Sign makers, model makers and school workshops engrave and rout panels of wood, plastic and soft metal. They need a desktop CNC engraving router that stands on an ordinary workbench. It runs for hours beside people at work, in a dry but dusty room at 10 to 35 °C.

The operator brings an own hand-held job controller, with a 26-pole high-density D plug that gives step, direction and spindle signals. Work is held with the shop's M6 T-nuts and T-bolts for 8 mm slots. A small circulating water pump with 6 mm hose is at hand.

With the power off, the operator must be able to move each axis by hand, and the tool must not sink. One latching emergency stop must cut the power to every drive. Power and control equipment may stand beside the machine.

| Need | Target or limit |
|---|---|
| Yearly volume | 400 |
| Tool travel, length x width x height | 600 x 400 x 70 mm |
| Stock that passes under the moving parts | 80 mm thick |
| Stock on the table, spread | 200 N |
| Side force at the tool holder, peak | 100 N |
| Rapid travel in the plane of the table | at least 4,500 mm/min |
| Cutter speed; shanks | at least 20,000 rpm; up to 6 mm |
| Room for the machine through all its travel, without loose hoses and cables | 1,100 x 850 x 560 mm |
| Room for any separate equipment, with plugs and buttons | 600 x 260 x 400 mm |
| Mass, everything together | 70 kg |
| Supply | 230 V single phase, 1,200 W |

# The design

**What moves: the table or the bridge**

The table has to be longer than the 600 mm stroke; I take 760 mm. If it moved under a fixed bridge it would sweep 760 + 600 = 1,360 mm, and the bench allows 1,100. So the table stands still and a gantry travels along it. The carriage crosses the gantry, and a slide on the carriage carries the spindle.

The gantry is closed by a 12 mm cross plate under the table. One screw on the middle line can then drive it. The worst pull is 100 N at 200 mm off centre, or 20 N m of yaw. Each side block has two bushes with centres 70 mm apart, so each bush sees 20 / (2 x 0.07) = 143 N against a rating of 882 N. A second screw and a motor kept in step with the first are not needed.

**Holding position without encoders**

The motors run open loop, so force in reserve matters. A NEMA 23 stepper holds 1.9 N m, and about half of that is there at cutting feeds. On a belt pulley that moves 40 mm a turn this gives 0.95 x 2π / 0.04 = 149 N, too close to 100 N. A 16 x 5 ball screw gives 0.95 x 2π x 0.9 / 0.005 = 1,070 N.

At 4,980 mm/min the screw turns at 1,000 rpm and about a fifth of the torque is left, or 430 N. The gantry with all it carries is about 22 kg, so 1 m/s² takes 22 N, besides friction and what spins up the screw and motor.

A stalled motor pushes 2,150 N. Two 7001 angular contact bearings, back to back on a web in the plate, bear 3,250 N. The far end runs in a single bearing that is free to move lengthwise.

Z has a 12 x 4 screw, which stalls at 2,690 N. Its pair of 7000 bearings bears 2,790 N, a thin margin: at an efficiency of 0.95 instead of 0.9 the push is 2,840 N. The Z driver's current therefore has to be set lower. The slide weighs 44 N and turns the screw with at most 44 x 0.004 / 2π = 0.028 N m. The motor's detent is about 0.07 N m, so no brake is fitted. Double-ended motors carry knobs for moving by hand, and the Y screw has a fourth knob at the front.

**Shafts that hang between plates**

Y and X run on 20 mm hardened shafts with closed ball bushes. The Y shafts are 420 mm apart and span 724 mm. Under about 110 N each they sag 0.13 mm if their ends are rigidly held and 0.53 mm if free. With the carriage at one end, the nearer shaft bears about 150 N and sags a third more. A spoil board surfaced on the machine follows the same sag, but a stiff panel doesn't, so the buyer must be asked what depth error is allowed; thicker shafts would cut it.

The X shafts are 86 mm apart and span 496 mm. With the slide fully down, 100 N at the collet loads the lower shaft with 100 x 197 / 86 = 229 N. That shaft bends 0.09 to 0.36 mm, and the lever to the collet makes it roughly 0.3 to 1.1 mm there. So 100 N is a roughing peak, and fine passes must be light.

The uprights are 15 mm plate. A dowel enters a hole under the left one and a slot under the right one, so the X shafts alone set the bridge's width.

**Finding 70 mm of height**

The Z plates stand 132 mm apart and the slide block is 61 mm tall, exactly one long 13 mm bush. That leaves 71 mm. Spaced pairs of bushes would resist tilt better but would eat the stroke. At 100 N each bush takes about 6 N m of tilt, a heavy load for a single bush.

**Spindle**

A 6 mm cutter at 100 N needs 100 x 0.003 = 0.30 N m. A 0.8 kW spindle at 24,000 rpm gives 800 / (2π x 400) = 0.32 N m. The mains supply leaves it 700 W. If its motor loses a fifth of that, 560 W reach the cutter, or 0.22 N m at that speed, so the full 100 N needs a lower one, about 17,800 rpm. I take the water-cooled kind, 65 mm across with an ER11 collet: it needs no roaring fan, and a pump is at hand. A split clamp lets it be set higher for thick work.

**A table held at its ends**

The cross plate passes below the table, so nothing can prop the middle. Six 16 mm planks span the end plates, with 8 mm T-slots every 40 mm. The 200 N of stock is 33 N a plank and bends it about 0.13 mm. A point load of 100 N on one plank bends it up to 0.65 mm.

**Electrics beside the machine**

Under the table the cross plate passes 84 mm above the bench. The inverter measures 85 x 142 x 113 mm, so even on its side it would need a taller base. It would also sit in dust that falls between the planks, and a repair would start with lifting the table off. The electrics go into a free-standing sheet-steel cabinet instead.

A contactor feeds everything, and the latching stop button opens its coil circuit. A rear fan draws air through front and side vents. Metal dust on live parts could short them and start a fire, so mats of 5 mm polyester fleece are stuck behind the vents, one in front and two on each side panel. To change them, the mains plug is pulled and the inverter left to discharge for as long as its maker states; with the side panels off they can then be peeled away. If losses are 150 W and a third of the fan's 135 m³/h gets through, the air warms by about 10 K without mats, and by more with them. Five round sockets of three kinds keep plugs from being swapped between motor, spindle and switch circuits.

**Cables and hoses**

One drag chain runs in a tray on the left, a second on top of the beam. A 7 mm spindle cable bends there at 48 mm, or 6.9 diameters. A divider keeps the hoses from the cables. The hoses hang free from the bench to the gantry and pass only the upper chain. Its loop swings about 108 mm past the right upright when the carriage is at that end, and this counts in the width.

**How the pieces are made**

At 400 machines a year, casting dies are hard to justify. Plates, blocks and clamp are milled from 6061-T6, with each piece's bores taken from one zero where they must agree. The planks are the exception: 2,400 a year are 1.8 km of one section, which suits an extrusion die of its own. Side members and gussets are sawn from stock angle. Covers, brackets and cabinet are laser-cut, bent where needed, and powder coated. The chassis inside the cabinet is bare galvanised sheet.

Motors, screws, bushes, bearings, spindle, chains and electrical units are bought; the interface board is made to its own layout.

**Assembly and service**

The base is closed around its shafts and blocks first. The bridge is built on the bench with carriage and slide, lowered onto the cross plate, and squared on the block screws. Only then do the planks go on, so the table comes off again to reach those screws. The cabinet's chassis is filled outside and goes in through a side window, after the front filter mat.

**Check against the brief**

- Travel: met, 600 x 400 x 70. The cutter starts 22 mm before the table's front edge, so 579 mm of the length lies over the table. With the spindle set low, the last 18.5 mm down would enter the table and a soft limit ends the stroke. Set 20 mm higher, all 70 mm can be used. With the slide fully down at either end of the cross travel, its front plate clears the gussets by only 0.5 mm. The stock angle's tolerance can use that up, so the gussets' upright legs must be cut shorter.
- Stock thickness: met, 91 mm under the carriage. For 80 mm stock the spindle is raised about 30 mm in its clamp.
- Stock load of 200 N: met, with the deflection above.
- Side force of 100 N: to be tested, for the Z bushes and the flex at the collet. Before that, the maker's tilt limit and the buyer's flex limit are needed; spaced bushes or thicker X shafts are the remedy.
- Rapid travel: to be tested for lost steps; the calculation allows 4,980 mm/min.
- Cutter: met, 24,000 rpm, and shanks to 7 mm with the matching ER11 collet. The one fitted is for 3.175 mm.
- Machine room: met, about 959 x 772 x 507 mm. With the spindle raised 30 mm, the sleeve on its plug reaches 533 mm.
- Cabinet room: met, about 526 x 228 x 362 mm with the round plugs in. The mains and data plugs may stand 74 mm further out.
- Mass: estimated at 60 kg, to be weighed.
- Supply: 230 V met; 1,200 W to be tested. Spindle and 24 V supply at full rating would make 800 + 350 = 1,150 W before losses, and 1,500 W with the 150 W assumed lost in the cabinet and 800 / 0.8 - 800 = 200 W in the spindle's motor. The inverter is therefore set to limit its output to 1,200 - 350 - 150 = 700 W. Before release the draw is measured at the inlet, with the spindle loaded to that limit and all axes moving, and the limit is lowered until the draw stays under 1,200 W. With a fifth lost in the spindle's motor, the 700 W give a 6 mm cutter 560 / (2π x 400 x 0.003) = 74 N at 24,000 rpm, so 100 N needs a lower speed, about 17,800 rpm. At the brief's 20,000 rpm only 89 N are left; whether both are needed at once is a question for the buyer.
- Tool stays up without power: to be tested on the real detent.
- Moving by hand: met, by the knobs; raising Z takes (0.07 + 0.028) / 0.014 = 7 N at the rim, besides friction.
- Emergency stop: met by the circuit, which cuts both the inverter and the drivers' 24 V supply.
- Controller, T-nuts and hose: met in size, by the 26-pole socket, 8 mm slots and 6 mm hose fittings. The controller's pin assignment has yet to be matched to the interface board.
- Hours beside people: not shown. The model has no guard round the cutter and no dust extraction yet; both must be added, and the noise measured.
- Dust and heat: to be tested. Screws and shafts have wipers and seals but no bellows. Filter mats behind the front and side vents keep metal dust from the cabinet's live parts, where it could start a fire. In a room at 35 °C the air in the cabinet reaches about 45 °C without mats; they choke the flow, so the temperature with dust-laden mats has to be measured and kept within what the inverter and supply allow. That test also sets how soon the mats must be changed, and must show whether fine metal dust gets past them to the live parts.

design.py (build123d, millimetres) builds the pieces and their assembly, and ends with product, the parts list, where each made piece names the folder of its shop programs. Its other words: bodies: what moves as one, the first standing still; joins: how the copies of a body hold; joints: a tree, each at 0 in the pose drawn; flexible: thin and springy; loops: pins that close a linkage; couples: gears, screws, belts and cables; followers: pushed along until they touch; cables: drawn only; order: each copy with the way it comes from, and how far; show: about six seconds of the product at work; beside: lies by the product; in_place: wound, tied or threaded where it sits; carries: the load of its use; yearly: how many are made in a year; spec: the ratings, loads, sizes and flows of such a product; drives: what moves each axis; tools: tool points with their payload; unit: two parts of one bought reducer or screw. Part 1 of 4:

FILE: design.py
"""Desktop CNC engraving router, 600 x 400 x 70, with its control cabinet.

x runs along the bed from the knob end (axis Y), y across it toward the cabinet (axis X), z up (axis Z).
"""
import math
from collections import namedtuple

from build123d import *


UP, DOWN, REAR, FRONT, LEFT, RIGHT = (0, 0, 1), (0, 0, -1), (1, 0, 0), (-1, 0, 0), (0, 1, 0), (0, -1, 0)
BOTH = (-1, 1)
LOW = (Align.CENTER, Align.CENTER, Align.MIN)

# Metric screws: ISO 261 pitch, ISO 273 clearance, counterbore for ISO 4762, head of ISO 10642
PITCH = {2: 0.4, 3: 0.5, 4: 0.7, 5: 0.8, 6: 1, 8: 1.25}
CLEARANCE = {3: 3.4, 4: 4.5, 5: 5.5, 6: 6.6, 8: 9}
COUNTERBORE = {4: 8, 5: 10, 6: 11}
CAP_HEAD = {2: 3.8, 3: 5.5, 4: 7, 5: 8.5, 6: 10, 8: 13}
HEX_KEY = {2: 1.5, 3: 2.5, 4: 3, 5: 4, 6: 5, 8: 6}
SUNK_HEAD = 2.24  # times the thread
DRILL_POINT = 140
REAM_STOCK = 0.15
LEAD_IN = 0.5  # chamfer at the mouth of every seat

# A pattern of like holes: where their mouths lie, and which way these face.
Holes = namedtuple("Holes", "kind points out d depth sink through", defaults=(0, False))


def plain(points, out, d, depth):
    return Holes("plain", points, out, d, depth, through=True)


def clear(points, out, m, depth):
    return plain(points, out, CLEARANCE[m], depth)


def counterbored(points, out, m, depth, sink=None):
    return Holes("counterbored", points, out, m, depth, sink or m + 0.5, True)


def countersunk(points, out, m, depth):
    return Holes("countersunk", points, out, m, depth, through=True)


def tapped(points, out, m, depth, through=False):
    return Holes("tapped", points, out, m, depth, through=through)


def bored(points, out, d, depth, through=False):
    return Holes("bored", points, out, d, depth, through=through)


def reamed(points, out, d, depth, through=False):
    return Holes("reamed", points, out, d, depth, through=through)


def pilot_hole(holes):
    """Diameter and full depth of the drilling under a tapped or reamed hole."""
    if holes.kind == "tapped":
        return round(holes.d - PITCH[holes.d] + 0.01, 1), holes.depth + 3 * PITCH[holes.d]
    return round(holes.d - REAM_STOCK, 1), holes.depth + 1


def point_length(d):
    return d / 2 / math.tan(math.radians(DRILL_POINT / 2))


def square(pitch):
    return [(a * pitch / 2, b * pitch / 2) for a in BOTH for b in BOTH]


def row(count, pitch):
    return [(k - (count - 1) / 2) * pitch for k in range(count)]


# A bent sheet: the corners of its middle line on a plane, its inside radii, thickness, width, and the radius of its blank's corners.
Bent = namedtuple("Bent", "plane points radii t width corner", defaults=(0,))

# ---------------------------------------------------------------- Travel, and where the axes stand
Y_TRAVEL, X_TRAVEL, Z_TRAVEL = 600, 400, 70  # Z is all that the slide block leaves of its shafts
GANTRY_X = 417  # front edge of the uprights
Z_DOWN = 7  # slide under its top end

# ---------------------------------------------------------------- Bought drive parts
MOTOR_SIDE, MOTOR_L, MOTOR_CORNER = 57, 76, 5  # NEMA 23
MOTOR_PITCH, MOTOR_PILOT, MOTOR_PILOT_H = 47.14, 38.1, 1.6
MOTOR_FLANGE, MOTOR_END_CAP, MOTOR_HEAD_ROOM = 5, 14, 4.8
MOTOR_SHAFT, MOTOR_SHAFT_L, MOTOR_TAIL_L, SHAFT_FLAT = 8, 21, 20, 0.5
MOTOR_OUTLET = 5  # keyed socket for the cable, on the end cap
COUPLING_D, COUPLING_L, COUPLING_GAP, COUPLING_HUB, COUPLING_RELIEF = 25, 25.5, 5, 8.5, 12  # only its hubs touch the shafts
Bearing = namedtuple("Bearing", "bore outside width")
B7001, B7000, B6000, B688 = Bearing(12, 28, 8), Bearing(10, 26, 8), Bearing(10, 26, 8), Bearing(8, 16, 5)
PRESS, SLIP, JOURNAL_FIT = 0.02, 0.02, 0.008  # a pressed seat lies under size, a pilot and a k5 journal over size
BEARING_PROUD, BEARING_SHOULDER = 3, 3  # two angular contact bearings, back to back on a web, locate each screw; the outer one centres the motor mount
Bush = namedtuple("Bush", "shaft outside length span groove")
LM20, LM13 = Bush(20, 32, 42, 30.5, 1.6), Bush(13, 23, 61, 46, 1.3)  # LM20UU and LM13LUU
BUSH_IN = 5  # an LM20UU lies so far inside its block, behind a circlip
RING_T, RING_GROOVE_D, RING_GROOVE_W, RING_BACK, RING_LUG, RING_GAP = 1.2, 33.7, 1.3, 3.2, 5.4, 6.6  # DIN 472, 32 x 1.2
BallScrew = namedtuple("BallScrew", "d lead body length flange flats circle bolt fixed floating lock")
SFU1605 = BallScrew(16, 5, 28, 50, 48, 40, 38, 5, B7001, B6000, 19)  # DIN 69051 form B nut
SFU1204 = BallScrew(12, 4, 24, 40, 40, 30, 32, 4, B7000, B688, 16)
NUT_FLANGE_T = 10
LOCK_H, LOCK_BOSS, LOCK_CORNER, LOCK_SET_M, LOCK_SET_L = 8, 2, 2.5, 3, 4  # square bearing nut with a locking screw
CLIP_T, CLIP_GROOVE_D, CLIP_GROOVE_W = 1, 9.6, 1.1  # DIN 471, 10 x 1
DOWEL_D, DOWEL_L = 4, 12
SET_M = 4
CONE_SET_L, CONE_TIP = 5, 0.4  # ISO 4027

# Home switches: subminiature microswitches 20 x 10 with a plain lever, which switches 9.1 over the screws and may go down to 8.3
SWITCH_L, SWITCH_H, SWITCH_T, SWITCH_FOOT, SWITCH_PITCH, SWITCH_HOLE, SWITCH_M = 19.8, 10.2, 6.4, 2.9, 9.5, 2.35, 2
LEVER_HINGE, LEVER_L, LEVER_W, LEVER_T, LEVER_LIFT, LEVER_SWING, PLUNGER_X = (-8.6, 7.6), 16, 3.6, 0.3, 12.5, 10.5, -2.5
TAG_SPOTS, TAG_L, TAG_EYE = (-8, 0.8, 8), 6.4, 2.2
SWITCH_PRESSED, HOME_GAP = 8.4, 0.2  # the lever's height when the slide meets its plate; homing ends so far short of that


def nut_bolts(screw):
    return square(screw.circle * math.cos(math.radians(45)))


def fixed_seats(size, point, out, thickness):
    """The passage through a plate's web, and the seats either side of it: first at the point on its inner face, then toward the motor."""
    far, back, seat = tuple(p - o * thickness for p, o in zip(point, out)), tuple(-o for o in out), (size.outside - PRESS, size.width - BEARING_PROUD)
    return [plain([point], out, size.outside - 2 * BEARING_SHOULDER, thickness), bored([point], out, *seat), bored([far], back, *seat)]


def switch_taps(middle, out, tip):
    """A home switch's screws; tip is the way its lever's free end points."""
    return tapped([tuple(m + t * s for m, t in zip(middle, tip)) for s in row(2, SWITCH_PITCH)], out, SWITCH_M, 6.5)


# ---------------------------------------------------------------- Motor mount and knob
MOUNT_L, MOUNT_NOTCH_W, MOUNT_NOTCH_H, MOUNT_SLOT_W, MOUNT_SLOT_L = 42, 20, 12, 7, 25
MOUNT_CORNER, MOUNT_FOOT = 3, 5
MOUNT_SLOT_Z = MOUNT_L - COUPLING_GAP - COUPLING_L / 2  # a key reaches the coupling here
MOUNT_BORE = bored([(0, 0, MOUNT_L)], UP, MOTOR_PILOT + 0.05, MOUNT_L - MOUNT_FOOT)  # NEMA 23 pilot
MOUNT_PILOTS = {size: bored([(0, 0, MOUNT_FOOT)], UP, size.fixed.outside + SLIP, MOUNT_FOOT, through=True) for size in (SFU1605, SFU1204)}  # 7001 or 7000 bearing
MOUNT_HOLES = clear([(a, b, MOUNT_L) for a, b in square(MOTOR_PITCH)], UP, 5, MOUNT_L)
KNOB_D, KNOB_H, KNOB_HUB_D, KNOB_HUB_H, KNOB_EDGE = 28, 16, 18, 9, 0.6
KNOB_BORE = MOTOR_SHAFT + SLIP
KNOB_TAP = tapped([(KNOB_HUB_D / 2, 0, KNOB_HUB_H / 2)], REAR, SET_M, KNOB_HUB_D / 2, through=True)
KNOB_OUT = 23  # face of the front knob before the front plate

# ---------------------------------------------------------------- Base
FOOT_D, FOOT_SOLE, FOOT_H, FOOT_EDGE, FOOT_INSET = 38, 33, 30, 6, 48  # rubber buffers
FOOT_TAP = tapped([(0, 0, FOOT_H)], UP, 5, 13)
BASE_Z = FOOT_H
BED_L, PLANK_PITCH, PLANK_GAP, PLANK_H, PLANKS = 760, 80, 0.5, 16, 6  # the gap takes up the extrusion's scatter
BED_W, PLANK_W = PLANKS * PLANK_PITCH, PLANK_PITCH - PLANK_GAP
SLOT_PITCH, SLOT_MOUTH, SLOT_W, SLOT_LIP, SLOT_FLOOR = 40, 8, 15, 4.5, 2.5  # 8 mm T-slot for M6 T-nuts, DIN 508, and T-bolts, DIN 787, which pass over the bed screws
VOID_W, VOID_MOUTH, VOID_WALL = 18, 9, 3  # the slot that opens downward
EDGE_MOUTH, EDGE_LIP, EDGE_DEEP, PLANK_R = 5.5, 2.5, 7.5, 0.5  # the slots in the edges
ANGLE_W, ANGLE_H, ANGLE_T = 60, 40, 5
PLATE_T, PLATE_H, PLATE_CORNER, PLATE_RELIEF = 18, 75, 4, 1
Y_AXIS_Z, Y_SHAFT_Y, SHAFT_PILOT = BASE_Z + 33, 210, 5
PLATE_LOW = BASE_Z + ANGLE_T - Y_AXIS_Z  # the end plates' origin lies on the screw
PLATE_TOP = PLATE_LOW + PLATE_H
BED_Z = Y_AXIS_Z + PLATE_TOP
FRAME_Y = BED_W / 2 + ANGLE_T
Y_SHAFT_L = BED_L - 2 * PLATE_T + 2 * SHAFT_PILOT
CORNER_INSETS = (17, 49)  # screws under the end plates, from the side member's back

PLATE_OUTLINE = [(-BED_W / 2 + PLATE_RELIEF, PLATE_LOW), (BED_W / 2 - PLATE_RELIEF, PLATE_LOW), (BED_W / 2, PLATE_LOW + PLATE_RELIEF),
                 (BED_W / 2, PLATE_TOP - PLATE_CORNER), (BED_W / 2 - PLATE_CORNER, PLATE_TOP), (PLATE_CORNER - BED_W / 2, PLATE_TOP),
                 (-BED_W / 2, PLATE_TOP - PLATE_CORNER), (-BED_W / 2, PLATE_LOW + PLATE_RELIEF)]
PLATE_BED_TAPS = tapped([(PLATE_T / 2, y, PLATE_TOP) for y in row(2 * PLANKS, SLOT_PITCH)], UP, 4, 11)
PLATE_CORNER_TAPS = tapped([(PLATE_T / 2, s * (FRAME_Y - i), PLATE_LOW) for s in BOTH for i in CORNER_INSETS], DOWN, 5, 12.5)
FRONT_PILOTS = bored([(PLATE_T, s * Y_SHAFT_Y, 0) for s in BOTH], REAR, LM20.shaft + SLIP, SHAFT_PILOT)
FRONT_BOLTS = counterbored([(0, s * Y_SHAFT_Y, 0) for s in BOTH], FRONT, 6, PLATE_T)
FRONT_BEARING_X = 2  # floating bearing behind the plate's face
FRONT_SEAT = bored([(0, 0, 0)], FRONT, B6000.outside, FRONT_BEARING_X + B6000.width + 1)  # 6000 bearing, free to move
FRONT_PASSAGE = plain([(0, 0, 0)], FRONT, 20, PLATE_T)
REAR_PILOTS = bored([(0, s * Y_SHAFT_Y, 0) for s in BOTH], FRONT, LM20.shaft + SLIP, SHAFT_PILOT)
REAR_BOLTS = counterbored([(PLATE_T, s * Y_SHAFT_Y, 0) for s in BOTH], REAR, 6, PLATE_T)
REAR_SEATS = fixed_seats(B7001, (0, 0, 0), FRONT, PLATE_T)
REAR_MOTOR_TAPS = tapped([(PLATE_T, a, b) for a, b in square(MOTOR_PITCH)], REAR, 5, PLATE_T, through=True)

PLANK_HOLES = clear([(x, s * SLOT_PITCH / 2, SLOT_FLOOR) for x in (PLATE_T / 2, BED_L - PLATE_T / 2) for s in BOTH], UP, 4, SLOT_FLOOR)
SIDE_CORNER_HOLES = countersunk([(x, i, 0) for x in (PLATE_T / 2, BED_L - PLATE_T / 2) for i in CORNER_INSETS], DOWN, 5, ANGLE_T)
FRAME_EARTH_X, FRAME_EARTH_V, FRAME_CLIP_X = 30, 25, 70  # the earth lead's screw and its clip, in the left side member
P_CLIP_W, P_CLIP_T, P_CLIP_REACH, BOND_D = 10, 1.2, 9, 4.5
SIDE_EARTH_TAPS = tapped([(BED_L - FRAME_EARTH_X, 0, FRAME_EARTH_V), (BED_L - FRAME_CLIP_X, 0, FRAME_EARTH_V + P_CLIP_REACH)], RIGHT, 4, ANGLE_T, through=True)
SIDE_FOOT_HOLES = countersunk([(x, FRAME_Y - Y_SHAFT_Y, ANGLE_T) for x in (FOOT_INSET, BED_L - FOOT_INSET)], UP, 5, ANGLE_T)

# ---------------------------------------------------------------- Gantry
GANTRY_L, UPRIGHT_T, UPRIGHT_Y = 120, 15, 248  # the last to the inner faces
GANTRY_Y = UPRIGHT_Y + UPRIGHT_T
BLOCK_L, BLOCK_W, BLOCK_UP, BLOCK_DOWN, BLOCK_CORNER = 122, 50, 21, 20, 8  # the blocks meet the end plates first
BLOCK_BOLT_X, BLOCK_BOLT_Y = 45, 19
BLOCK_OUTLINE = [(-BLOCK_W / 2, BLOCK_UP), (-BLOCK_W / 2, BLOCK_CORNER - BLOCK_DOWN), (BLOCK_CORNER - BLOCK_W / 2, -BLOCK_DOWN),
                 (BLOCK_W / 2 - BLOCK_CORNER, -BLOCK_DOWN), (BLOCK_W / 2, BLOCK_CORNER - BLOCK_DOWN), (BLOCK_W / 2, BLOCK_UP)]
BLOCK_BORE = bored([(-BLOCK_L / 2, 0, 0)], FRONT, LM20.outside + SLIP, BLOCK_L, through=True)  # two LM20UU
BLOCK_TAPS = tapped([(a * BLOCK_BOLT_X, b * BLOCK_BOLT_Y, BLOCK_UP) for a in BOTH for b in BOTH], UP, 5, 13.5)
BLOCK_GROOVES = (BUSH_IN - RING_GROOVE_W, BUSH_IN + LM20.length)  # from each end, before and behind its bush
Y_SWITCH_AT = (PLATE_T + (BLOCK_L - GANTRY_L) / 2 - SWITCH_PRESSED, BED_W / 2, 20)  # on the front plate's left end; the cross plate presses it
FRONT_SWITCH_TAPS = switch_taps(Y_SWITCH_AT, LEFT, UP)
HOUSING_L, HOUSING_W, HOUSING_BOLT_X, HOUSING_BOLT_Y = 40, 56, 12, 21
HOUSING_BORE = bored([(-HOUSING_L / 2, 0, 0)], FRONT, SFU1605.body, HOUSING_L, through=True)
HOUSING_NUT_TAPS = tapped([(-HOUSING_L / 2, a, b) for a, b in nut_bolts(SFU1605)], FRONT, SFU1605.bolt, 11.5)
HOUSING_TAPS = tapped([(a * HOUSING_BOLT_X, b * HOUSING_BOLT_Y, BLOCK_UP) for a in BOTH for b in BOTH], UP, 5, 11)

CROSS_T = 12  # the plate under the bed
CROSS_Z = Y_AXIS_Z + BLOCK_UP
UPRIGHT_Z = CROSS_Z + CROSS_T
UPRIGHT_BOLTS_X, UPRIGHT_DOWEL_X = (12, 42, 78, 108), GANTRY_L / 2
EDGE_Y = UPRIGHT_Y + UPRIGHT_T / 2
BLOCK_BOLTS = [(GANTRY_L / 2 + x, y) for x, y, _ in BLOCK_TAPS.points]
CROSS_BLOCK_HOLES = clear([(x, s * Y_SHAFT_Y + y, CROSS_T) for s in BOTH for x, y in BLOCK_BOLTS], UP, 5, CROSS_T)
CROSS_HOUSING_BOLTS = counterbored([(GANTRY_L / 2 + x, y, CROSS_T) for x, y, _ in HOUSING_TAPS.points], UP, 5, CROSS_T)
CROSS_UPRIGHT_BOLTS = counterbored([(x, s * EDGE_Y, 0) for s in BOTH for x in UPRIGHT_BOLTS_X], DOWN, 6, CROSS_T)
CROSS_DOWEL = reamed([(UPRIGHT_DOWEL_X, EDGE_Y, CROSS_T)], UP, DOWEL_D + SLIP, DOWEL_L / 2 + 1)
CROSS_SLOT_AT, CROSS_SLOT_L = (UPRIGHT_DOWEL_X, -EDGE_Y, CROSS_T), 8  # the right dowel's slot squares the bridge, and leaves its width to the X shafts

GUSSET_LEG, GUSSET_T = 70, 6
GUSSET_BOLTS = [(30, 41), (60, 20), (90, 41)]
GUSSET_HOLES = clear([(x, UPRIGHT_Y - Y_SHAFT_Y + y, GUSSET_T) for x, y in BLOCK_BOLTS], UP, 5, GUSSET_T)
GUSSET_TAPS = tapped([(x, 0, z) for x, z in GUSSET_BOLTS], RIGHT, 5, GUSSET_T, through=True)

UPRIGHT_H, UPRIGHT_KNEE, UPRIGHT_TOP_W, UPRIGHT_CORNER, COVER_T = 275, 91, 62, 10, 2
UPRIGHT_OUTLINE = [(0, 0), (GANTRY_L, 0), (GANTRY_L, UPRIGHT_H - COVER_T), (GANTRY_L - COVER_T, UPRIGHT_H), (GANTRY_L - UPRIGHT_TOP_W, UPRIGHT_H),
                   (GANTRY_L - UPRIGHT_TOP_W - UPRIGHT_CORNER, UPRIGHT_H - UPRIGHT_CORNER), (0, UPRIGHT_KNEE)]
BEAM_Z = UPRIGHT_Z + UPRIGHT_H
X_AXIS_U, X_AXIS_V, X_SHAFT_V = 91, 195, 43  # on the upright; the shafts either side of the screw
X_AXIS_X, X_AXIS_Z = GANTRY_X + X_AXIS_U, UPRIGHT_Z + X_AXIS_V
X_SHAFT_L = 2 * (UPRIGHT_Y + SHAFT_PILOT)
X_SWITCH_AT = (66, SWITCH_PRESSED, UPRIGHT_H)  # on the left upright's top; the X chain's bracket presses it
X_FLOAT = 0.5  # floating bearing behind the right upright's inner face
CARRIAGE_W, CARRIAGE_T, CARRIAGE_H = 94, 40, 132  # the block runs between the covers
BATTEN_T, BATTEN_W, FRONT_COVER_H, COVER_SCREW_V = 8, 15, 122, 53
BATTEN_U = X_AXIS_U - CARRIAGE_T / 2 - 1 - BATTEN_T / 2
BATTEN_END_TAPS = tapped([(0, -BATTEN_W / 2, s * X_SHAFT_V) for s in BOTH], RIGHT, 4, BATTEN_W, through=True)
BATTEN_COVER_TAPS = tapped([(-BATTEN_T / 2, 0, z) for z in row(3, COVER_SCREW_V)], FRONT, 4, BATTEN_T, through=True)
BATTEN_Y = UPRIGHT_Y - BATTEN_W / 2
FRONT_COVER_W, COVER_CORNER = 2 * UPRIGHT_Y - 1, 2
FRONT_COVER_HOLES = clear([(s * BATTEN_Y, v, COVER_T) for s in BOTH for v in row(3, COVER_SCREW_V)], UP, 4, COVER_T)
REAR_COVER_H, REAR_COVER_TOP, REAR_COVER_SCREWS = 142, 41, (9, 70, 131)  # the screws down from the uprights' top
REAR_COVER = Bent(Plane.XZ, [(COVER_T / 2, -REAR_COVER_H), (COVER_T / 2, COVER_T / 2), (-REAR_COVER_TOP, COVER_T / 2)], [COVER_T], COVER_T, 2 * GANTRY_Y, COVER_CORNER)

# ---------------------------------------------------------------- Drag chains, tray and brackets
CHAIN_PITCH, CHAIN_H, CHAIN_W, CHAIN_SIDE, CHAIN_BAR = 31, 22, 43, 4, 3
CHAIN_END, CHAIN_BOLT, CHAIN_BOLT_PITCH, CHAIN_PLAY = 26, 15.5, 10, 0.2
CHAIN_GIVE = 2  # degrees that a link bends backward
DIVIDER_LANE, DIVIDER_T, DIVIDER_L = -1.5, 1.5, 12  # in every link; it keeps the hoses from the cables
CHAIN_FOOT = 2.5  # under the fixed end, so that the links pass over screw heads
PIVOT_D, PIVOT_T, PIVOT_PIN = 10, 1, 6
COMB_L, COMB_SEAT, COMB_LIP, TIE_W, TIE_T = 8, 3.5, 2, 3.6, 1.2  # each side's bundle is tied to a tongue of its own on each end
COMB_W = CHAIN_W - 2 * CHAIN_SIDE - 2 * CHAIN_PLAY
TONGUES = [(DIVIDER_LANE + TIE_T + CHAIN_PLAY, COMB_W / 2), (-COMB_W / 2, DIVIDER_LANE - TIE_T - CHAIN_PLAY)]  # from and to, across the chain
# Links in the lower run, hinges in the bend, links in the upper run, the links that the bend never reaches, and the radius at which the links' stops meet
Chain = namedtuple("Chain", "lower turns upper resting radius")
X_CHAIN, Y_CHAIN = Chain(15, 5, 8, 11, 48), Chain(14, 7, 4, 7, 63)


def chain_bend(chain):
    return 2 * math.degrees(math.asin(CHAIN_PITCH / 2 / chain.radius))


def chain_pins(chain):
    """Each pivot from the fixed end on, with the heading of the link that follows it."""
    headings = [0] * chain.lower + [180 * k / chain.turns for k in range(1, chain.turns)] + [180] * (chain.upper + 1)
    x, y, pins = 0, 0, []
    for a in headings:
        pins.append((x, y, a))
        x, y = x + CHAIN_PITCH * math.cos(math.radians(a)), y + CHAIN_PITCH * math.sin(math.radians(a))
    return pins


STRAP_T, POST_T, POST_R, STRAP_CORNER = 3, 5, 7.5, 4  # tray and Y bracket, and the narrow X bracket, bear a hand's 150 N
X_CHAIN_U = 100  # middle of the chain on the uprights
X_CHAIN_AT = (GANTRY_X + X_CHAIN_U, EDGE_Y - CHAIN_BOLT, BEAM_Z + COVER_T + CHAIN_FOOT + CHAIN_H / 2)
X_CHAIN_RUN, X_CHAIN_RISE, _ = chain_pins(X_CHAIN)[-1]
CHAIN_BOLTS = row(2, CHAIN_BOLT_PITCH)
TRAY_FROM, TRAY_L, TRAY_W, TRAY_H, TRAY_Z, TRAY_SCREW_V = 105, 630, 70, 38, BASE_Z + 2, 27
TRAY_SCREWS = row(4, 200)
Y_CHAIN_AT = (200, 289, TRAY_Z + STRAP_T + CHAIN_FOOT + CHAIN_H / 2)
Y_CHAIN_RUN, Y_CHAIN_RISE, _ = chain_pins(Y_CHAIN)[-1]
TRAY_X = TRAY_FROM + TRAY_L / 2
TRAY = Bent(Plane.YZ, [(STRAP_T / 2, TRAY_H), (STRAP_T / 2, STRAP_T / 2), (TRAY_W, STRAP_T / 2)], [STRAP_T], STRAP_T, TRAY_L, STRAP_CORNER)
TRAY_HOLES = clear([(x, STRAP_T, TRAY_SCREW_V) for x in TRAY_SCREWS], LEFT, 4, STRAP_T)
TRAY_CHAIN_HOLES = clear([(Y_CHAIN_AT[0] - CHAIN_BOLT - TRAY_X, Y_CHAIN_AT[1] - FRAME_Y + y, STRAP_T) for y in CHAIN_BOLTS], UP, 4, STRAP_T)
SIDE_TRAY_TAPS = tapped([(BED_L - TRAY_X - x, 0, TRAY_Z + TRAY_SCREW_V - BASE_Z) for x in TRAY_SCREWS], RIGHT, 4, ANGLE_T, through=True)
Y_BRACKET_W, Y_BRACKET_OUT, Y_BRACKET_H, Y_BRACKET_SCREW_V = 36, 48, 28, 19
Y_BRACKET_AT = (Y_CHAIN_AT[0] + Y_CHAIN_RUN - CHAIN_BOLT, GANTRY_Y, Y_CHAIN_AT[2] + Y_CHAIN_RISE - CHAIN_H / 2)
Y_BRACKET = Bent(Plane.YZ, [(STRAP_T / 2, -Y_BRACKET_H), (STRAP_T / 2, -STRAP_T / 2), (Y_BRACKET_OUT, -STRAP_T / 2)], [STRAP_T], STRAP_T, Y_BRACKET_W, STRAP_CORNER)
Y_BRACKET_HOLES = clear([(x, STRAP_T, -Y_BRACKET_SCREW_V) for x in row(2, 20)], LEFT, 4, STRAP_T)
Y_BRACKET_CHAIN_HOLES = clear([(0, Y_CHAIN_AT[1] - GANTRY_Y + y, 0) for y in CHAIN_BOLTS], UP, 4, STRAP_T)
COVER_TOP_SCREWS = {-1: [X_CHAIN_U + CHAIN_BOLTS[0]], 1: [X_CHAIN_U + u for u in CHAIN_BOLTS]}  # the left pair holds the chain too
REAR_COVER_HOLES = clear([(COVER_T, s * EDGE_Y, -v) for s in BOTH for v in REAR_COVER_SCREWS], REAR, 4, COVER_T)
REAR_COVER_TOP_HOLES = clear([(u - GANTRY_L, s * EDGE_Y, COVER_T) for s in BOTH for u in COVER_TOP_SCREWS[s]], UP, 4, COVER_T)


def upright_holes(side):
    """The holes of the left (1) or right (-1) upright, whose inner face lies on y = 0."""
    inward, outward, outer, middle = (0, -side, 0), (0, side, 0), side * UPRIGHT_T, side * UPRIGHT_T / 2
    shafts = [X_AXIS_V + s * X_SHAFT_V for s in BOTH]
    holes = {
        "shaft pilots": bored([(X_AXIS_U, 0, v) for v in shafts], inward, LM20.shaft + SLIP, SHAFT_PILOT),
        "shaft bolts": clear([(X_AXIS_U, outer, v) for v in shafts], outward, 8, UPRIGHT_T),
        "batten bolts": counterbored([(BATTEN_U, outer, v) for v in shafts], outward, 4, UPRIGHT_T),
        "gusset bolts": counterbored([(u, outer, v) for u, v in GUSSET_BOLTS], outward, 5, UPRIGHT_T, 5),
        "foot taps": tapped([(u, middle, 0) for u in UPRIGHT_BOLTS_X], DOWN, 6, 12),
        "dowel": reamed([(UPRIGHT_DOWEL_X, middle, 0)], DOWN, DOWEL_D - PRESS, DOWEL_L / 2),
        "rear taps": tapped([(GANTRY_L, middle, UPRIGHT_H - v) for v in REAR_COVER_SCREWS], REAR, 4, 7.6),
        "top taps": tapped([(u, middle, UPRIGHT_H) for u in COVER_TOP_SCREWS[side]], UP, 4, 10)}
    if side < 0:
        holes["floating seat"] = bored([(X_AXIS_U, 0, X_AXIS_V)], inward, B6000.outside, X_FLOAT + B6000.width + 1)  # 6000 bearing
        holes["passage"] = plain([(X_AXIS_U, 0, X_AXIS_V)], inward, 20, UPRIGHT_T)
    else:
        holes["passage"], holes["inner seat"], holes["outer seat"] = fixed_seats(B7001, (X_AXIS_U, 0, X_AXIS_V), inward, UPRIGHT_T)
        holes["switch taps"] = switch_taps(X_SWITCH_AT, UP, REAR)
        holes["motor taps"] = tapped([(X_AXIS_U + a, outer, X_AXIS_V + b) for a, b in square(MOTOR_PITCH)], outward, 5, UPRIGHT_T, through=True)
        holes["bracket taps"] = tapped([(Y_BRACKET_AT[0] + x - GANTRY_X, outer, Y_BRACKET_AT[2] + z - UPRIGHT_Z) for x, _, z in Y_BRACKET_HOLES.points], outward, 4, 8.5)
    return holes


# ---------------------------------------------------------------- Carriage
X_NUT_SLOT_W, X_NUT_SLOT_DEEP = SFU1605.flange + 2, 17
X_NUT_Y = CARRIAGE_W / 2 - X_NUT_SLOT_DEEP
CARRIAGE_BOLTS = [(a * 15.5, b * 36) for a in BOTH for b in BOTH]
CARRIAGE_PINS = {end: [(s * 15.5, s * end * 16) for s in BOTH] for end in BOTH}  # below and above
CARRIAGE_BORES = bored([(0, CARRIAGE_W / 2, s * X_SHAFT_V) for s in BOTH], LEFT, LM20.outside + SLIP, CARRIAGE_W, through=True)  # four LM20UU
CARRIAGE_GROOVES = BLOCK_GROOVES[:1]  # the bushes meet in the middle
CARRIAGE_NUT_BORE = bored([(0, X_NUT_Y, 0)], LEFT, SFU1605.body, X_NUT_Y + CARRIAGE_W / 2, through=True)
CARRIAGE_NUT_TAPS = tapped([(a, X_NUT_Y, b) for a, b in nut_bolts(SFU1605)], LEFT, SFU1605.bolt, 11.5)
CARRIAGE_TAPS = [tapped([(x, y, s * CARRIAGE_H / 2) for x, y in CARRIAGE_BOLTS], (0, 0, s), 4, 9.6) for s in BOTH]
CARRIAGE_DOWELS = [reamed([(x, y, s * CARRIAGE_H / 2) for x, y in CARRIAGE_PINS[s]], (0, 0, s), DOWEL_D - PRESS, DOWEL_L / 2) for s in BOTH]

Z_AHEAD, Z_SHAFT_Y, Z_PILOT = 59, 30, 4
Z_AXIS_X = X_AXIS_X - Z_AHEAD
Z_TOP, Z_BOTTOM = X_AXIS_Z + CARRIAGE_H / 2, X_AXIS_Z - CARRIAGE_H / 2
TOP_T, TOP_FRONT, BOTTOM_T, BOTTOM_FRONT, Z_PLATE_REAR = 12, 29, 8, 19, 82  # before and behind the Z screw
Z_SHAFT_L = Z_PILOT + CARRIAGE_H + BOTTOM_T - 1  # it hangs from the top plate, and ends free in a through bore below
Z_SWITCH_AT = (-TOP_FRONT, 36, SWITCH_PRESSED)  # on the top plate's front edge; the slide plate presses it
Z_FLOAT = 0.5  # floating bearing under the bottom plate's face
X_BRACKET_W, X_BRACKET_TOE, X_BRACKET_POST, X_BRACKET_SCREWS = 17, 0, 41, (7, 19)
X_BRACKET_Y = X_CHAIN_AT[1] - X_CHAIN_RUN + CHAIN_BOLT
X_BRACKET_H = X_CHAIN_AT[2] + X_CHAIN_RISE - CHAIN_H / 2 - Z_TOP - TOP_T
X_CHAIN_BEHIND = X_CHAIN_AT[0] - Z_AXIS_X
X_BRACKET = Bent(Plane.XZ, [(X_BRACKET_TOE, POST_T / 2), (X_BRACKET_POST, POST_T / 2), (X_BRACKET_POST, X_BRACKET_H - POST_T / 2),
                            (X_CHAIN_BEHIND + CHAIN_W / 2, X_BRACKET_H - POST_T / 2)], [POST_R, POST_R], POST_T, X_BRACKET_W, STRAP_CORNER)
X_BRACKET_HOLES = clear([(x, 0, POST_T) for x in X_BRACKET_SCREWS], UP, 4, POST_T)
X_BRACKET_CHAIN_HOLES = clear([(X_CHAIN_BEHIND + x, 0, X_BRACKET_H) for x in CHAIN_BOLTS], UP, 4, POST_T)

TOP_SEATS = fixed_seats(B7000, (0, 0, 0), DOWN, TOP_T)
TOP_SWITCH_TAPS = switch_taps(Z_SWITCH_AT, FRONT, LEFT)
TOP_PILOTS = bored([(0, s * Z_SHAFT_Y, 0) for s in BOTH], DOWN, LM13.shaft + SLIP, Z_PILOT)
TOP_SHAFT_BOLTS = counterbored([(0, s * Z_SHAFT_Y, TOP_T) for s in BOTH], UP, 5, TOP_T)
TOP_BOLTS = counterbored([(Z_AHEAD + x, y, TOP_T) for x, y in CARRIAGE_BOLTS], UP, 4, TOP_T)
TOP_DOWELS = reamed([(Z_AHEAD + x, y, 0) for x, y in CARRIAGE_PINS[1]], DOWN, DOWEL_D + SLIP, TOP_T, through=True)
TOP_MOTOR_TAPS = tapped([(a, b, TOP_T) for a, b in square(MOTOR_PITCH)], UP, 5, TOP_T, through=True)
TOP_BRACKET_TAPS = tapped([(x, X_BRACKET_Y, TOP_T) for x in X_BRACKET_SCREWS], UP, 4, TOP_T, through=True)
BOTTOM_SEAT = bored([(0, 0, 0)], UP, B688.outside, Z_FLOAT + B688.width + 0.5)  # 688 bearing
BOTTOM_PASSAGE = plain([(0, 0, 0)], UP, 12, BOTTOM_T)
BOTTOM_PILOTS = bored([(0, s * Z_SHAFT_Y, 0) for s in BOTH], UP, LM13.shaft + SLIP, BOTTOM_T, through=True)
BOTTOM_SETS = tapped([(-BOTTOM_FRONT, s * Z_SHAFT_Y, -BOTTOM_T / 2) for s in BOTH], FRONT, SET_M, BOTTOM_FRONT - 3, through=True)
BOTTOM_BOLTS = countersunk([(Z_AHEAD + x, y, -BOTTOM_T) for x, y in CARRIAGE_BOLTS], DOWN, 4, BOTTOM_T)
BOTTOM_DOWELS = reamed([(Z_AHEAD + x, y, 0) for x, y in CARRIAGE_PINS[-1]], UP, DOWEL_D + SLIP, BOTTOM_T, through=True)

# Guide shafts: diameter, length, and the thread in each end that is screwed
Shaft = namedtuple("Shaft", "d length m depth ends", defaults=((DOWN, UP),))
Y_SHAFT, X_SHAFT, Z_SHAFT = Shaft(LM20.shaft, Y_SHAFT_L, 6, 14), Shaft(LM20.shaft, X_SHAFT_L, 8, 14), Shaft(LM13.shaft, Z_SHAFT_L, 5, 13, (UP,))
SHAFT_EDGE = 0.5


def shaft_taps(shaft):
    return [tapped([(0, 0, shaft.length * (out == UP))], out, shaft.m, shaft.depth) for out in shaft.ends]


# ---------------------------------------------------------------- Slide and spindle
SLIDE_T, SLIDE_H, SLIDE_PLATE_T, SLIDE_PLATE_H = 42, LM13.length, 12, 120
SLIDE_Z = Z_TOP - (CARRIAGE_H - SLIDE_H - Z_TRAVEL) / 2 - Z_DOWN
Z_NUT_SLOT_W, Z_NUT_SLOT_DEEP = SFU1204.flats + 2, 18  # takes the nut's flange
CLAMP_H, CLAMP_DOWN, CLAMP_BACK, CLAMP_GAP = 50, 44, 40, 1  # its middle under the slide's top; the spindle before the slide plate
CAP_EAR, CAP_FRONT, CAP_NECK, CAP_FLAT, CAP_ROOT = 19, 39, 64, 30, 8.5
CAP_HALF = [(-CLAMP_GAP / 2, CARRIAGE_W / 2), (-CAP_EAR, CARRIAGE_W / 2), (-CAP_EAR, CAP_NECK / 2), (-CAP_FRONT, CAP_FLAT / 2)]
CAP_OUTLINE = CAP_HALF + [(x, -y) for x, y in reversed(CAP_HALF)]
CLAMP_BOLTS = [(a * 40, b * 13) for a in BOTH for b in BOTH]
SADDLE_BOLT_SPOTS = [(a * 15.5, b * 10) for a in BOTH for b in BOTH]
SADDLE_PINS, SADDLE_DOWEL_L = row(2, 76), SLIDE_PLATE_T + DOWEL_L  # through the slide plate, they square the saddle to the block's bores
SADDLE_SEAT = 4  # under those screws' heads
SLIDE_PLATE_SPOTS = [(s * 20.5, -11) for s in BOTH]
SLIDE_BORES = bored([(0, s * Z_SHAFT_Y, 0) for s in BOTH], UP, LM13.outside + SLIP, SLIDE_H, through=True)  # two LM13LUU
SLIDE_NUT_BORE = bored([(0, 0, -Z_NUT_SLOT_DEEP)], UP, SFU1204.body, SLIDE_H - Z_NUT_SLOT_DEEP, through=True)
SLIDE_NUT_TAPS = tapped([(a, b, -Z_NUT_SLOT_DEEP) for a, b in nut_bolts(SFU1204)], UP, SFU1204.bolt, 7.5)
SLIDE_PLATE_TAPS = tapped([(-SLIDE_T / 2, y, z) for y, z in SLIDE_PLATE_SPOTS], FRONT, 4, 8)
SLIDE_SADDLE_TAPS = tapped([(-SLIDE_T / 2, y, z - CLAMP_DOWN) for y, z in SADDLE_BOLT_SPOTS], FRONT, 5, 12.5)
SLIDE_DOWELS = reamed([(-SLIDE_T / 2, y, -CLAMP_DOWN) for y in SADDLE_PINS], FRONT, DOWEL_D + SLIP, DOWEL_L / 2 + 1)
SLIDE_SETS = [tapped([(0, s * CARRIAGE_W / 2, z - SLIDE_H / 2) for z in row(2, LM13.span - LM13.groove)], (0, s, 0), SET_M,
                     CARRIAGE_W / 2 - Z_SHAFT_Y - LM13.shaft / 2, through=True) for s in BOTH]  # cone points, which lie in the bushes' grooves
SLIDE_PLATE_BOLTS = counterbored([(-SLIDE_PLATE_T, y, z) for y, z in SLIDE_PLATE_SPOTS], FRONT, 4, SLIDE_PLATE_T, 6.5)
SLIDE_PLATE_DOWELS = reamed([(-SLIDE_PLATE_T, y, -CLAMP_DOWN) for y in SADDLE_PINS], FRONT, DOWEL_D - PRESS, SLIDE_PLATE_T, through=True)
SLIDE_PLATE_HOLES = clear([(-SLIDE_PLATE_T, y, z - CLAMP_DOWN) for y, z in SADDLE_BOLT_SPOTS], FRONT, 5, SLIDE_PLATE_T)
SPINDLE_D, SPINDLE_L, SPINDLE_CAP_L, SPINDLE_NOSE_L, SPINDLE_UNDER = 65, 195, 22, 12, 82  # the last: its end under the clamp's middle
SPINDLE_X = Z_AXIS_X - SLIDE_T / 2 - SLIDE_PLATE_T - CLAMP_BACK
SPINDLE_Z = SLIDE_Z - CLAMP_DOWN - SPINDLE_UNDER
SADDLE_FACE = math.sqrt((SPINDLE_D / 2) ** 2 - (SADDLE_BOLT_SPOTS[-1][0] + COUNTERBORE[5] / 2) ** 2)  # where the counterbores meet the seat
SADDLE_BOLTS = counterbored([(SADDLE_FACE, y, z) for y, z in SADDLE_BOLT_SPOTS], FRONT, 5, CLAMP_BACK - SADDLE_FACE, CLAMP_BACK - SADDLE_SEAT - SADDLE_FACE)
SADDLE_TAPS = tapped([(CLAMP_GAP / 2, y, z) for y, z in CLAMP_BOLTS], FRONT, 6, 14)
SADDLE_DOWELS = reamed([(CLAMP_BACK, y, 0) for y in SADDLE_PINS], REAR, DOWEL_D + SLIP, DOWEL_L / 2 + 1)
CAP_BOLTS = counterbored([(-CAP_EAR, y, z) for y, z in CLAMP_BOLTS], FRONT, 6, CAP_EAR - CLAMP_GAP / 2)
NOSE_D, NOSE_L, COLLET_NUT_D, COLLET_NUT_L, COLLET_NUT_Z = 14, 24, 19, 13, -30  # ER11, M14 x 0.75
COLLET_D, COLLET_TAIL, COLLET_L = 11.5, 8, 12  # DIN 6499
CUTTER_D, CUTTER_L, CUTTER_OUT = 3.175, 38, 23  # 1/8 inch shank
SPINDLE_SOCKET_X, SPINDLE_BOSS_D, SPINDLE_BOSS_H = 7, 26, 6
BARB_SPOTS, BARB_H, BARB_L, HOSE_D = [(-17, s * 13) for s in BOTH], 21, 6, 6

# ---------------------------------------------------------------- Cabinet
CAB_AT = (255, 620, 12)  # upper front, middle, underside
CAB_D, CAB_W, CAB_H, CAB_R, CAB_T, CAB_FRAME_T = 440, 220, 350, 18, 2, 3
CAB_CHIN, CAB_CHIN_Z, CAB_BROW_Z, CAB_SEAM_Z = 8, 115, 140, 22
CAB_BAND = CAB_W - 2 * CAB_FRAME_T
HOOD = Bent(Plane.XZ, [(CAB_T / 2 - CAB_CHIN, CAB_SEAM_Z), (CAB_T / 2 - CAB_CHIN, CAB_CHIN_Z), (CAB_T / 2, CAB_BROW_Z), (CAB_T / 2, CAB_H - CAB_T / 2),
                       (CAB_D - CAB_T / 2, CAB_H - CAB_T / 2), (CAB_D - CAB_T / 2, CAB_SEAM_Z)], [CAB_T, CAB_T, CAB_R - CAB_T, CAB_R - CAB_T], CAB_T, CAB_BAND)
FLOOR = Bent(Plane.XZ, [(CAB_T / 2 - CAB_CHIN, CAB_SEAM_Z), (CAB_T / 2 - CAB_CHIN, CAB_T / 2), (CAB_D - CAB_T / 2, CAB_T / 2), (CAB_D - CAB_T / 2, CAB_SEAM_Z)],
             [CAB_R - CAB_T, CAB_R - CAB_T], CAB_T, CAB_BAND)
FRAME_OUTLINE = [(-CAB_CHIN, 0, CAB_R), (CAB_D, 0, CAB_R), (CAB_D, CAB_H, CAB_R), (0, CAB_H, CAB_R), (0, CAB_BROW_Z, 0), (-CAB_CHIN, CAB_CHIN_Z, 0)]
PANEL_W, PANEL_H, PANEL_R, PANEL_LAP, PANEL_SCREW = 400, 304, 2, 14, 8
PANEL_SPOTS = [(a * (PANEL_W / 2 - PANEL_SCREW), b * (PANEL_H / 2 - PANEL_SCREW)) for a in BOTH for b in BOTH]
PANEL_HOLES = clear([(x, y, CAB_T) for x, y in PANEL_SPOTS], UP, 4, CAB_T)
PANEL_VENT_INSET, PANEL_VENT_PITCH, PANEL_VENT_ROWS = 21, 10, 8
PANEL_VENTS = plain([(s * (PANEL_W / 2 - PANEL_VENT_INSET - i * PANEL_VENT_PITCH), -s * (PANEL_H / 2 - PANEL_VENT_INSET - k * PANEL_VENT_PITCH), CAB_T)
                     for s in BOTH for k in range(PANEL_VENT_ROWS) for i in range(PANEL_VENT_ROWS - k)], UP, 4, CAB_T)
FRAME_WINDOW = (PANEL_W - 2 * PANEL_LAP, PANEL_H - 2 * PANEL_LAP, 8)
CLINCH_SHANK, CLINCH_D, CLINCH_H = 5.4, 7.9, 2  # M4 clinch nuts
FRAME_CLINCH_HOLES = plain([(CAB_D / 2 + x, CAB_H / 2 + y, CAB_FRAME_T) for x, y in PANEL_SPOTS], UP, CLINCH_SHANK, CAB_FRAME_T)
BUTTON_Y, BUTTON_Z, BUTTON_D = 57, 196, 22
HOOD_BUTTONS = plain([(0, s * BUTTON_Y, BUTTON_Z) for s in BOTH], FRONT, BUTTON_D + 0.3, CAB_T)  # IEC 60947-5-1, 22 mm
VENT_Z, VENT_PITCH, VENT_COLUMNS, VENT_ROWS, VENT_CROSS = 68, 8, 23, 11, 6  # unpierced webs cross so many pitches either side of the middle, and a third joins them
HOOD_VENTS = plain([(-CAB_CHIN, i * VENT_PITCH, VENT_Z + k * VENT_PITCH) for i in row(VENT_COLUMNS, 1) for k in row(VENT_ROWS, 1)
                    if abs(abs(i) - VENT_CROSS) != abs(k) and (k or abs(i) > VENT_CROSS)], FRONT, 3, CAB_T)
MAT_T, MAT_RIM, MAT_R = 5, 3, 4  # filter mats behind the vents; they keep metal dust from live parts
FRONT_MAT = [(n - 1) * VENT_PITCH + HOOD_VENTS.d + 2 * MAT_RIM for n in (VENT_COLUMNS, VENT_ROWS)]
SIDE_MAT = [(PANEL_VENT_ROWS - 1) * PANEL_VENT_PITCH + PANEL_VENTS.d + 2 * MAT_RIM] * 2  # it passes the frame's window with its panel
SIDE_MAT_INSET = PANEL_VENT_INSET + (PANEL_VENT_ROWS - 1) * PANEL_VENT_PITCH / 2
SIDE_MAT_SPOTS = [(s * (PANEL_W / 2 - SIDE_MAT_INSET), -s * (PANEL_H / 2 - SIDE_MAT_INSET)) for s in BOTH]
FAN_S, FAN_T, FAN_PITCH, FAN_BORE, FAN_HUB, FAN_Z = 120, 25, 105, 116, 42, 253
GUARD_S, GUARD_T, GUARD_SEAT, GUARD_HUB, GUARD_RIB, GUARD_RIBS = 124, 6, 3, 28, 2, 5
HOOD_FAN = plain([(CAB_D, 0, FAN_Z)], REAR, FAN_BORE, CAB_T)
HOOD_FAN_HOLES = clear([(CAB_D, a, FAN_Z + b) for a, b in square(FAN_PITCH)], REAR, 4, CAB_T)
SOCKETS_W, SOCKETS_H, SOCKETS_Z, SOCKETS_LAP, SOCKETS_SCREW = 170, 140, 96, 12, 7
SOCKETS_SPOTS = [(a * (SOCKETS_W / 2 - SOCKETS_SCREW), b * (SOCKETS_H / 2 - SOCKETS_SCREW)) for a in BOTH for b in BOTH]
HOOD_WINDOW = (SOCKETS_W - 2 * SOCKETS_LAP, SOCKETS_H - 2 * SOCKETS_LAP, 6)
HOOD_CLINCH_HOLES = plain([(CAB_D, y, SOCKETS_Z + z) for y, z in SOCKETS_SPOTS], REAR, CLINCH_SHANK, CAB_T)
# Round connectors: thread, contacts, their circle, the cable's way in, and rating. No plug enters a socket of another kind, and only the larger shell carries 220 V
Connector = namedtuple("Connector", "d poles circle throat rating")
MOTOR_PLUG, SPINDLE_PLUG, SWITCH_PLUG = Connector(16, 4, 7.6, 7.2, "125 V, 5 A"), Connector(20, 4, 11, 9, "250 V, 10 A"), Connector(16, 5, 8, 7.2, "125 V, 5 A")
SOCKET_OUT, PLUG_L, PLUG_MOUTH = 12, 45, 35
SLEEVE_D, SLEEVE_IN, SLEEVE_T, SLEEVE_R, SLEEVE_BEND, SLEEVE_WAY = SPINDLE_PLUG.throat + 0.2, 10, 1, 48, 30, 120  # on the spindle's cable, under the plug's cord grip; it bends with the cable
SOCKET_SPOTS = [(-48, 46), (0, 46), (48, 46), (-48, 6), (48, 6)]  # axes X, Y and Z, spindle, home switches and touch plate
SOCKET_KINDS = [MOTOR_PLUG] * 3 + [SPINDLE_PLUG, SWITCH_PLUG]
INLET_SPOT, INLET_CUT, INLET_PITCH = (-45, -39), (27.5, 32, 2), 40  # IEC 60320 C14
DSUB_SPOT, DSUB_CUT, DSUB_PITCH = (38, -34), (28.5, 11.5, 2), 33.3  # DA-26; its screw holes open into the cut-out
SOCKETS_HOLES = clear([(x, y, CAB_T) for x, y in SOCKETS_SPOTS], UP, 4, CAB_T)
SOCKET_HOLES = [plain([(x, y, CAB_T)], UP, kind.d + 0.2, CAB_T) for (x, y), kind in zip(SOCKET_SPOTS, SOCKET_KINDS)]
INLET_HOLES = clear([(INLET_SPOT[0] + x, INLET_SPOT[1], CAB_T) for x in row(2, INLET_PITCH)], UP, 3, CAB_T)
DSUB_HOLES = clear([(DSUB_SPOT[0] + x, DSUB_SPOT[1], CAB_T) for x in row(2, DSUB_PITCH)], UP, 3, CAB_T)
CAB_FEET = [(x, s * 75) for x in (45, 390) for s in BOTH]
CAB_FOOT_D = 30

# The chassis and all that it carries, in the cabinet's own frame
CHASSIS_X, CHASSIS_L, CHASSIS_H, CHASSIS_T, CHASSIS_Y, CHASSIS_TOE = 212, 324, 265, 3, 45, -45
CHASSIS = Bent(Plane.YZ.offset(CHASSIS_X), [(CHASSIS_Y + CHASSIS_T / 2, CHASSIS_H), (CHASSIS_Y + CHASSIS_T / 2, CAB_T + CHASSIS_T / 2), (CHASSIS_TOE, CAB_T + CHASSIS_T / 2)],
               [CHASSIS_T], CHASSIS_T, CHASSIS_L)
CHASSIS_FEET = [(CHASSIS_X + x, y) for x in row(2, 270) for y in row(2, 60)]
FLOOR_HOLES = clear([(x, y, 0) for x, y in CHASSIS_FEET], DOWN, 4, CAB_T)
CHASSIS_FOOT_HOLES = plain([(x, y, CAB_T) for x, y in CHASSIS_FEET], DOWN, CLINCH_SHANK, CHASSIS_T)
UNIT_FOOT = 3  # thickness of the units' fixing lugs
TERMINAL_INSET, SUPPLY_TERMINAL = 17, 9.5
INVERTER_SPOT, INVERTER_SIZE, INVERTER_HOLES = (115, 188), (85, 142, 113), [(a * 37, b * 65) for a in BOTH for b in BOTH]
DRIVER_SPOTS, DRIVER_SIZE, DRIVER_HOLES = [(x, 202) for x in (230, 280, 330)], (34, 118, 76), [(0, s * 54) for s in BOTH]
CONTACTOR_SPOT, CONTACTOR_SIZE, CONTACTOR_HOLES = (115, 55), (45, 74, 80), [(s * 17.5, s * 32) for s in BOTH]

SUPPLY_SPOT, SUPPLY_SIZE, SUPPLY_HOLES = (265, 86), (215, 115, 30), [(a * 75, b * 25) for a in BOTH for b in BOTH]  # screws may enter 4 at most
BOARD_SPOT, BOARD_W, BOARD_H, BOARD_T, BOARD_R, BOARD_LIFT = (280, 70), 90, 64, 1.6, 2, 7
BOARD_HOLES = plain([(a * (BOARD_W / 2 - 5), b * (BOARD_H / 2 - 5), BOARD_T) for a in BOTH for b in BOTH], UP, 3.2, BOARD_T)
BOARD_EDGE = 26  # the rows of terminals either side of its middle
BOARD_PORTS = {"X": (-22, BOARD_EDGE), "Y": (0, BOARD_EDGE), "Z": (22, BOARD_EDGE), "inverter": (-24, -BOARD_EDGE), "switches": (-39, 7),
               "fan": (8, -BOARD_EDGE), "supply": (24, -BOARD_EDGE), "data": (38, 0)}
STANDOFF_D = 4.2
BAR_SPOT, BAR_SIZE, BAR_HOLES, BAR_WAYS = (190, 20), (86, 8, 12), [(s * 38, 0) for s in BOTH], row(7, 9)  # earth bar
STUD_L, STUD_FLANGE_D, STUD_FLANGE_T, LUG_T, WASHER_T = 10, 9, 1, 0.75, 0.5  # M4 earth studs, whose flange carries the whole eye of the lug
Lug = namedtuple("Lug", "length barrel")
EARTH_LUG, BONDING_LUG = Lug(17, 4.3), Lug(22, 6.5)  # for 1.5 and 4 mm2
PLATE_STUD, PANEL_STUD, FLOOR_STUD, UNDER_STUD = (-8, -44), (150, 55), (250, -75), (100, -30)
CLIP_STUD = (UNDER_STUD[0] + P_CLIP_REACH, -80)


def on_web(spots, holes):
    return [(x + a, CHASSIS_Y, z + b) for x, z in spots for a, b in holes]


CHASSIS_UNIT_HOLES = plain(on_web([INVERTER_SPOT], INVERTER_HOLES) + on_web(DRIVER_SPOTS, DRIVER_HOLES) + on_web([CONTACTOR_SPOT], CONTACTOR_HOLES), RIGHT, CLINCH_SHANK, CHASSIS_T)
CHASSIS_BAR_HOLES = plain(on_web([BAR_SPOT], BAR_HOLES), RIGHT, CLINCH_SHANK, CHASSIS_T)
CHASSIS_SUPPLY_HOLES = clear(on_web([SUPPLY_SPOT], SUPPLY_HOLES), RIGHT, 4, CHASSIS_T)
CHASSIS_STANDOFF_HOLES = plain(on_web([BOARD_SPOT], [p[:2] for p in BOARD_HOLES.points]), RIGHT, STANDOFF_D, CHASSIS_T)


# ================================================================ Features
def facing(point, out, across=None):
    return Location(Plane(point, x_dir=across, z_dir=out) if across else Plane(point, z_dir=out))


def sunk(point, out, depth):
    return Vector(point) - Vector(out) * depth


def drill(*patterns):
    """Cuts patterns of holes in the part that is being built."""
    for h in patterns:
        mouths = [facing(p, h.out) for p in h.points]
        if h.kind == "counterbored":
            with Locations(*mouths):
                CounterBoreHole(CLEARANCE[h.d] / 2, COUNTERBORE[h.d] / 2, h.sink, h.depth)
        elif h.kind == "countersunk":
            with Locations(*mouths):
                CounterSinkHole(CLEARANCE[h.d] / 2, SUNK_HEAD * h.d / 2, h.depth, 90)
        elif h.kind == "bored":
            with Locations(*mouths):
                Hole(h.d / 2, h.depth)
            for end in [mouths] + [[facing(sunk(p, h.out, h.depth), -Vector(h.out)) for p in h.points]] * h.through:
                with Locations(*end):
                    Cone(h.d / 2 - LEAD_IN, h.d / 2 + LEAD_IN, 2 * LEAD_IN, align=(Align.CENTER, Align.CENTER, Align.MAX), mode=Mode.SUBTRACT)
        else:
            with Locations(*mouths):
                Hole(h.d / 2, h.depth)
            if not h.through:
                d, depth = pilot_hole(h)
                with Locations(*mouths):
                    Hole(d / 2, depth)
                with Locations(*[facing(sunk(p, h.out, depth), -Vector(h.out)) for p in h.points]):
                    Cone(d / 2, 0, point_length(d), align=LOW, mode=Mode.SUBTRACT)


def groove(bores, depths):
    """Cuts circlip grooves, so far in from both ends of through bores, in the part that is being built."""
    with Locations(*[at * Pos(0, 0, depth) for at in bore_ends(bores) for depth in depths]):
        Cylinder(RING_GROOVE_D / 2, RING_GROOVE_W, align=LOW, mode=Mode.SUBTRACT)


def bore_ends(bores):
    """Both mouths of through bores, with z pointing in."""
    return [facing(p, -Vector(bores.out)) for p in bores.points] + [facing(sunk(p, bores.out, bores.depth), bores.out) for p in bores.points]


def fold(sheet):
    """Adds a bent sheet to the part that is being built."""
    with BuildSketch() as section:
        with BuildLine():
            FilletPolyline(*sheet.points, radius=[r + sheet.t / 2 for r in sheet.radii])
        trace(line_width=sheet.t)
    extrude(sheet.plane * section.sketch, amount=sheet.width / 2, dir=sheet.plane.z_dir, both=True)


def turn(profile, mode=Mode.ADD):
    """Adds a body of revolution about z, from its (radius, z) corners, to the part that is being built."""
    with BuildSketch(Plane.XZ) as section:
        Polygon(*profile, align=None)
    revolve(section.sketch, axis=Axis.Z, mode=mode)


def flat(z0, z1):
    """Cuts the set screw's flat on an 8 mm shaft."""
    with Locations((MOTOR_SHAFT / 2 - SHAFT_FLAT, 0, (z0 + z1) / 2)):
        Box(MOTOR_SHAFT, MOTOR_SHAFT, abs(z1 - z0), align=(Align.MIN, Align.CENTER, Align.CENTER), mode=Mode.SUBTRACT)


# ================================================================ Base
def make_foot():
    with BuildPart() as foot:
        Cone(FOOT_SOLE / 2, FOOT_D / 2, FOOT_H, align=LOW)
        fillet(foot.edges().group_by(Axis.Z)[0], FOOT_EDGE)
        drill(FOOT_TAP)
    return foot.part


def make_right_side_member():
    with BuildPart() as member:
        with BuildSketch(Plane.YZ):
            Rectangle(ANGLE_W, ANGLE_T, align=Align.MIN)
            Rectangle(ANGLE_T, ANGLE_H, align=Align.MIN)
        extrude(amount=BED_L)
        drill(SIDE_CORNER_HOLES, SIDE_FOOT_HOLES)
    return member.part


def make_left_side_member():
    with BuildPart() as member:
        add(make_right_side_member())
        drill(SIDE_TRAY_TAPS, SIDE_EARTH_TAPS)
    return member.part


def end_plate(*patterns):
    with BuildPart() as plate:
        with BuildSketch(Plane.YZ):
            Polygon(*PLATE_OUTLINE, align=None)
        extrude(amount=PLATE_T)
        drill(*patterns, PLATE_BED_TAPS, PLATE_CORNER_TAPS)
    return plate.part


def make_front_plate():
    return end_plate(FRONT_PASSAGE, FRONT_SEAT, FRONT_PILOTS, FRONT_BOLTS, FRONT_SWITCH_TAPS)


def make_rear_plate():
    return end_plate(*REAR_SEATS, REAR_PILOTS, REAR_BOLTS, REAR_MOTOR_TAPS)


def plank_section():
    with BuildSketch() as section:
        Rectangle(PLANK_W, PLANK_H, align=(Align.CENTER, Align.MIN))
        with Locations(*[(y, SLOT_FLOOR) for y in row(2, SLOT_PITCH)]):
            Rectangle(SLOT_W, PLANK_H - SLOT_FLOOR - SLOT_LIP, align=(Align.CENTER, Align.MIN), mode=Mode.SUBTRACT)
            Rectangle(SLOT_MOUTH, PLANK_H, align=(Align.CENTER, Align.MIN), mode=Mode.SUBTRACT)
        with Locations((0, PLANK_H / 2)):
            Rectangle(VOID_W, PLANK_H - 2 * VOID_WALL, mode=Mode.SUBTRACT)
        Rectangle(VOID_MOUTH, PLANK_H, mode=Mode.SUBTRACT)
        with Locations(*[(y, PLANK_H / 2) for y in row(2, PLANK_W)]):
            Rectangle(2 * EDGE_DEEP, EDGE_MOUTH, mode=Mode.SUBTRACT)
        with Locations(*[(y, PLANK_H / 2) for y in row(2, PLANK_W - EDGE_LIP - EDGE_DEEP)]):
            Rectangle(EDGE_DEEP - EDGE_LIP, PLANK_H - 2 * VOID_WALL, mode=Mode.SUBTRACT)
        fillet(section.vertices(), PLANK_R)
    return section.sketch


def make_bed_plank():
    with BuildPart() as plank:
        extrude(Plane.YZ * plank_section(), amount=BED_L)
        drill(PLANK_HOLES)
    return plank.part


def guide_shaft(size):
    with BuildPart() as shaft:
        Cylinder(size.d / 2, size.length, align=LOW)
        chamfer(shaft.edges().filter_by(GeomType.CIRCLE), SHAFT_EDGE)
        drill(*shaft_taps(size))
    return shaft.part


def make_y_shaft():
    return guide_shaft(Y_SHAFT)


def make_x_shaft():
    return guide_shaft(X_SHAFT)


def make_z_shaft():
    return guide_shaft(Z_SHAFT)
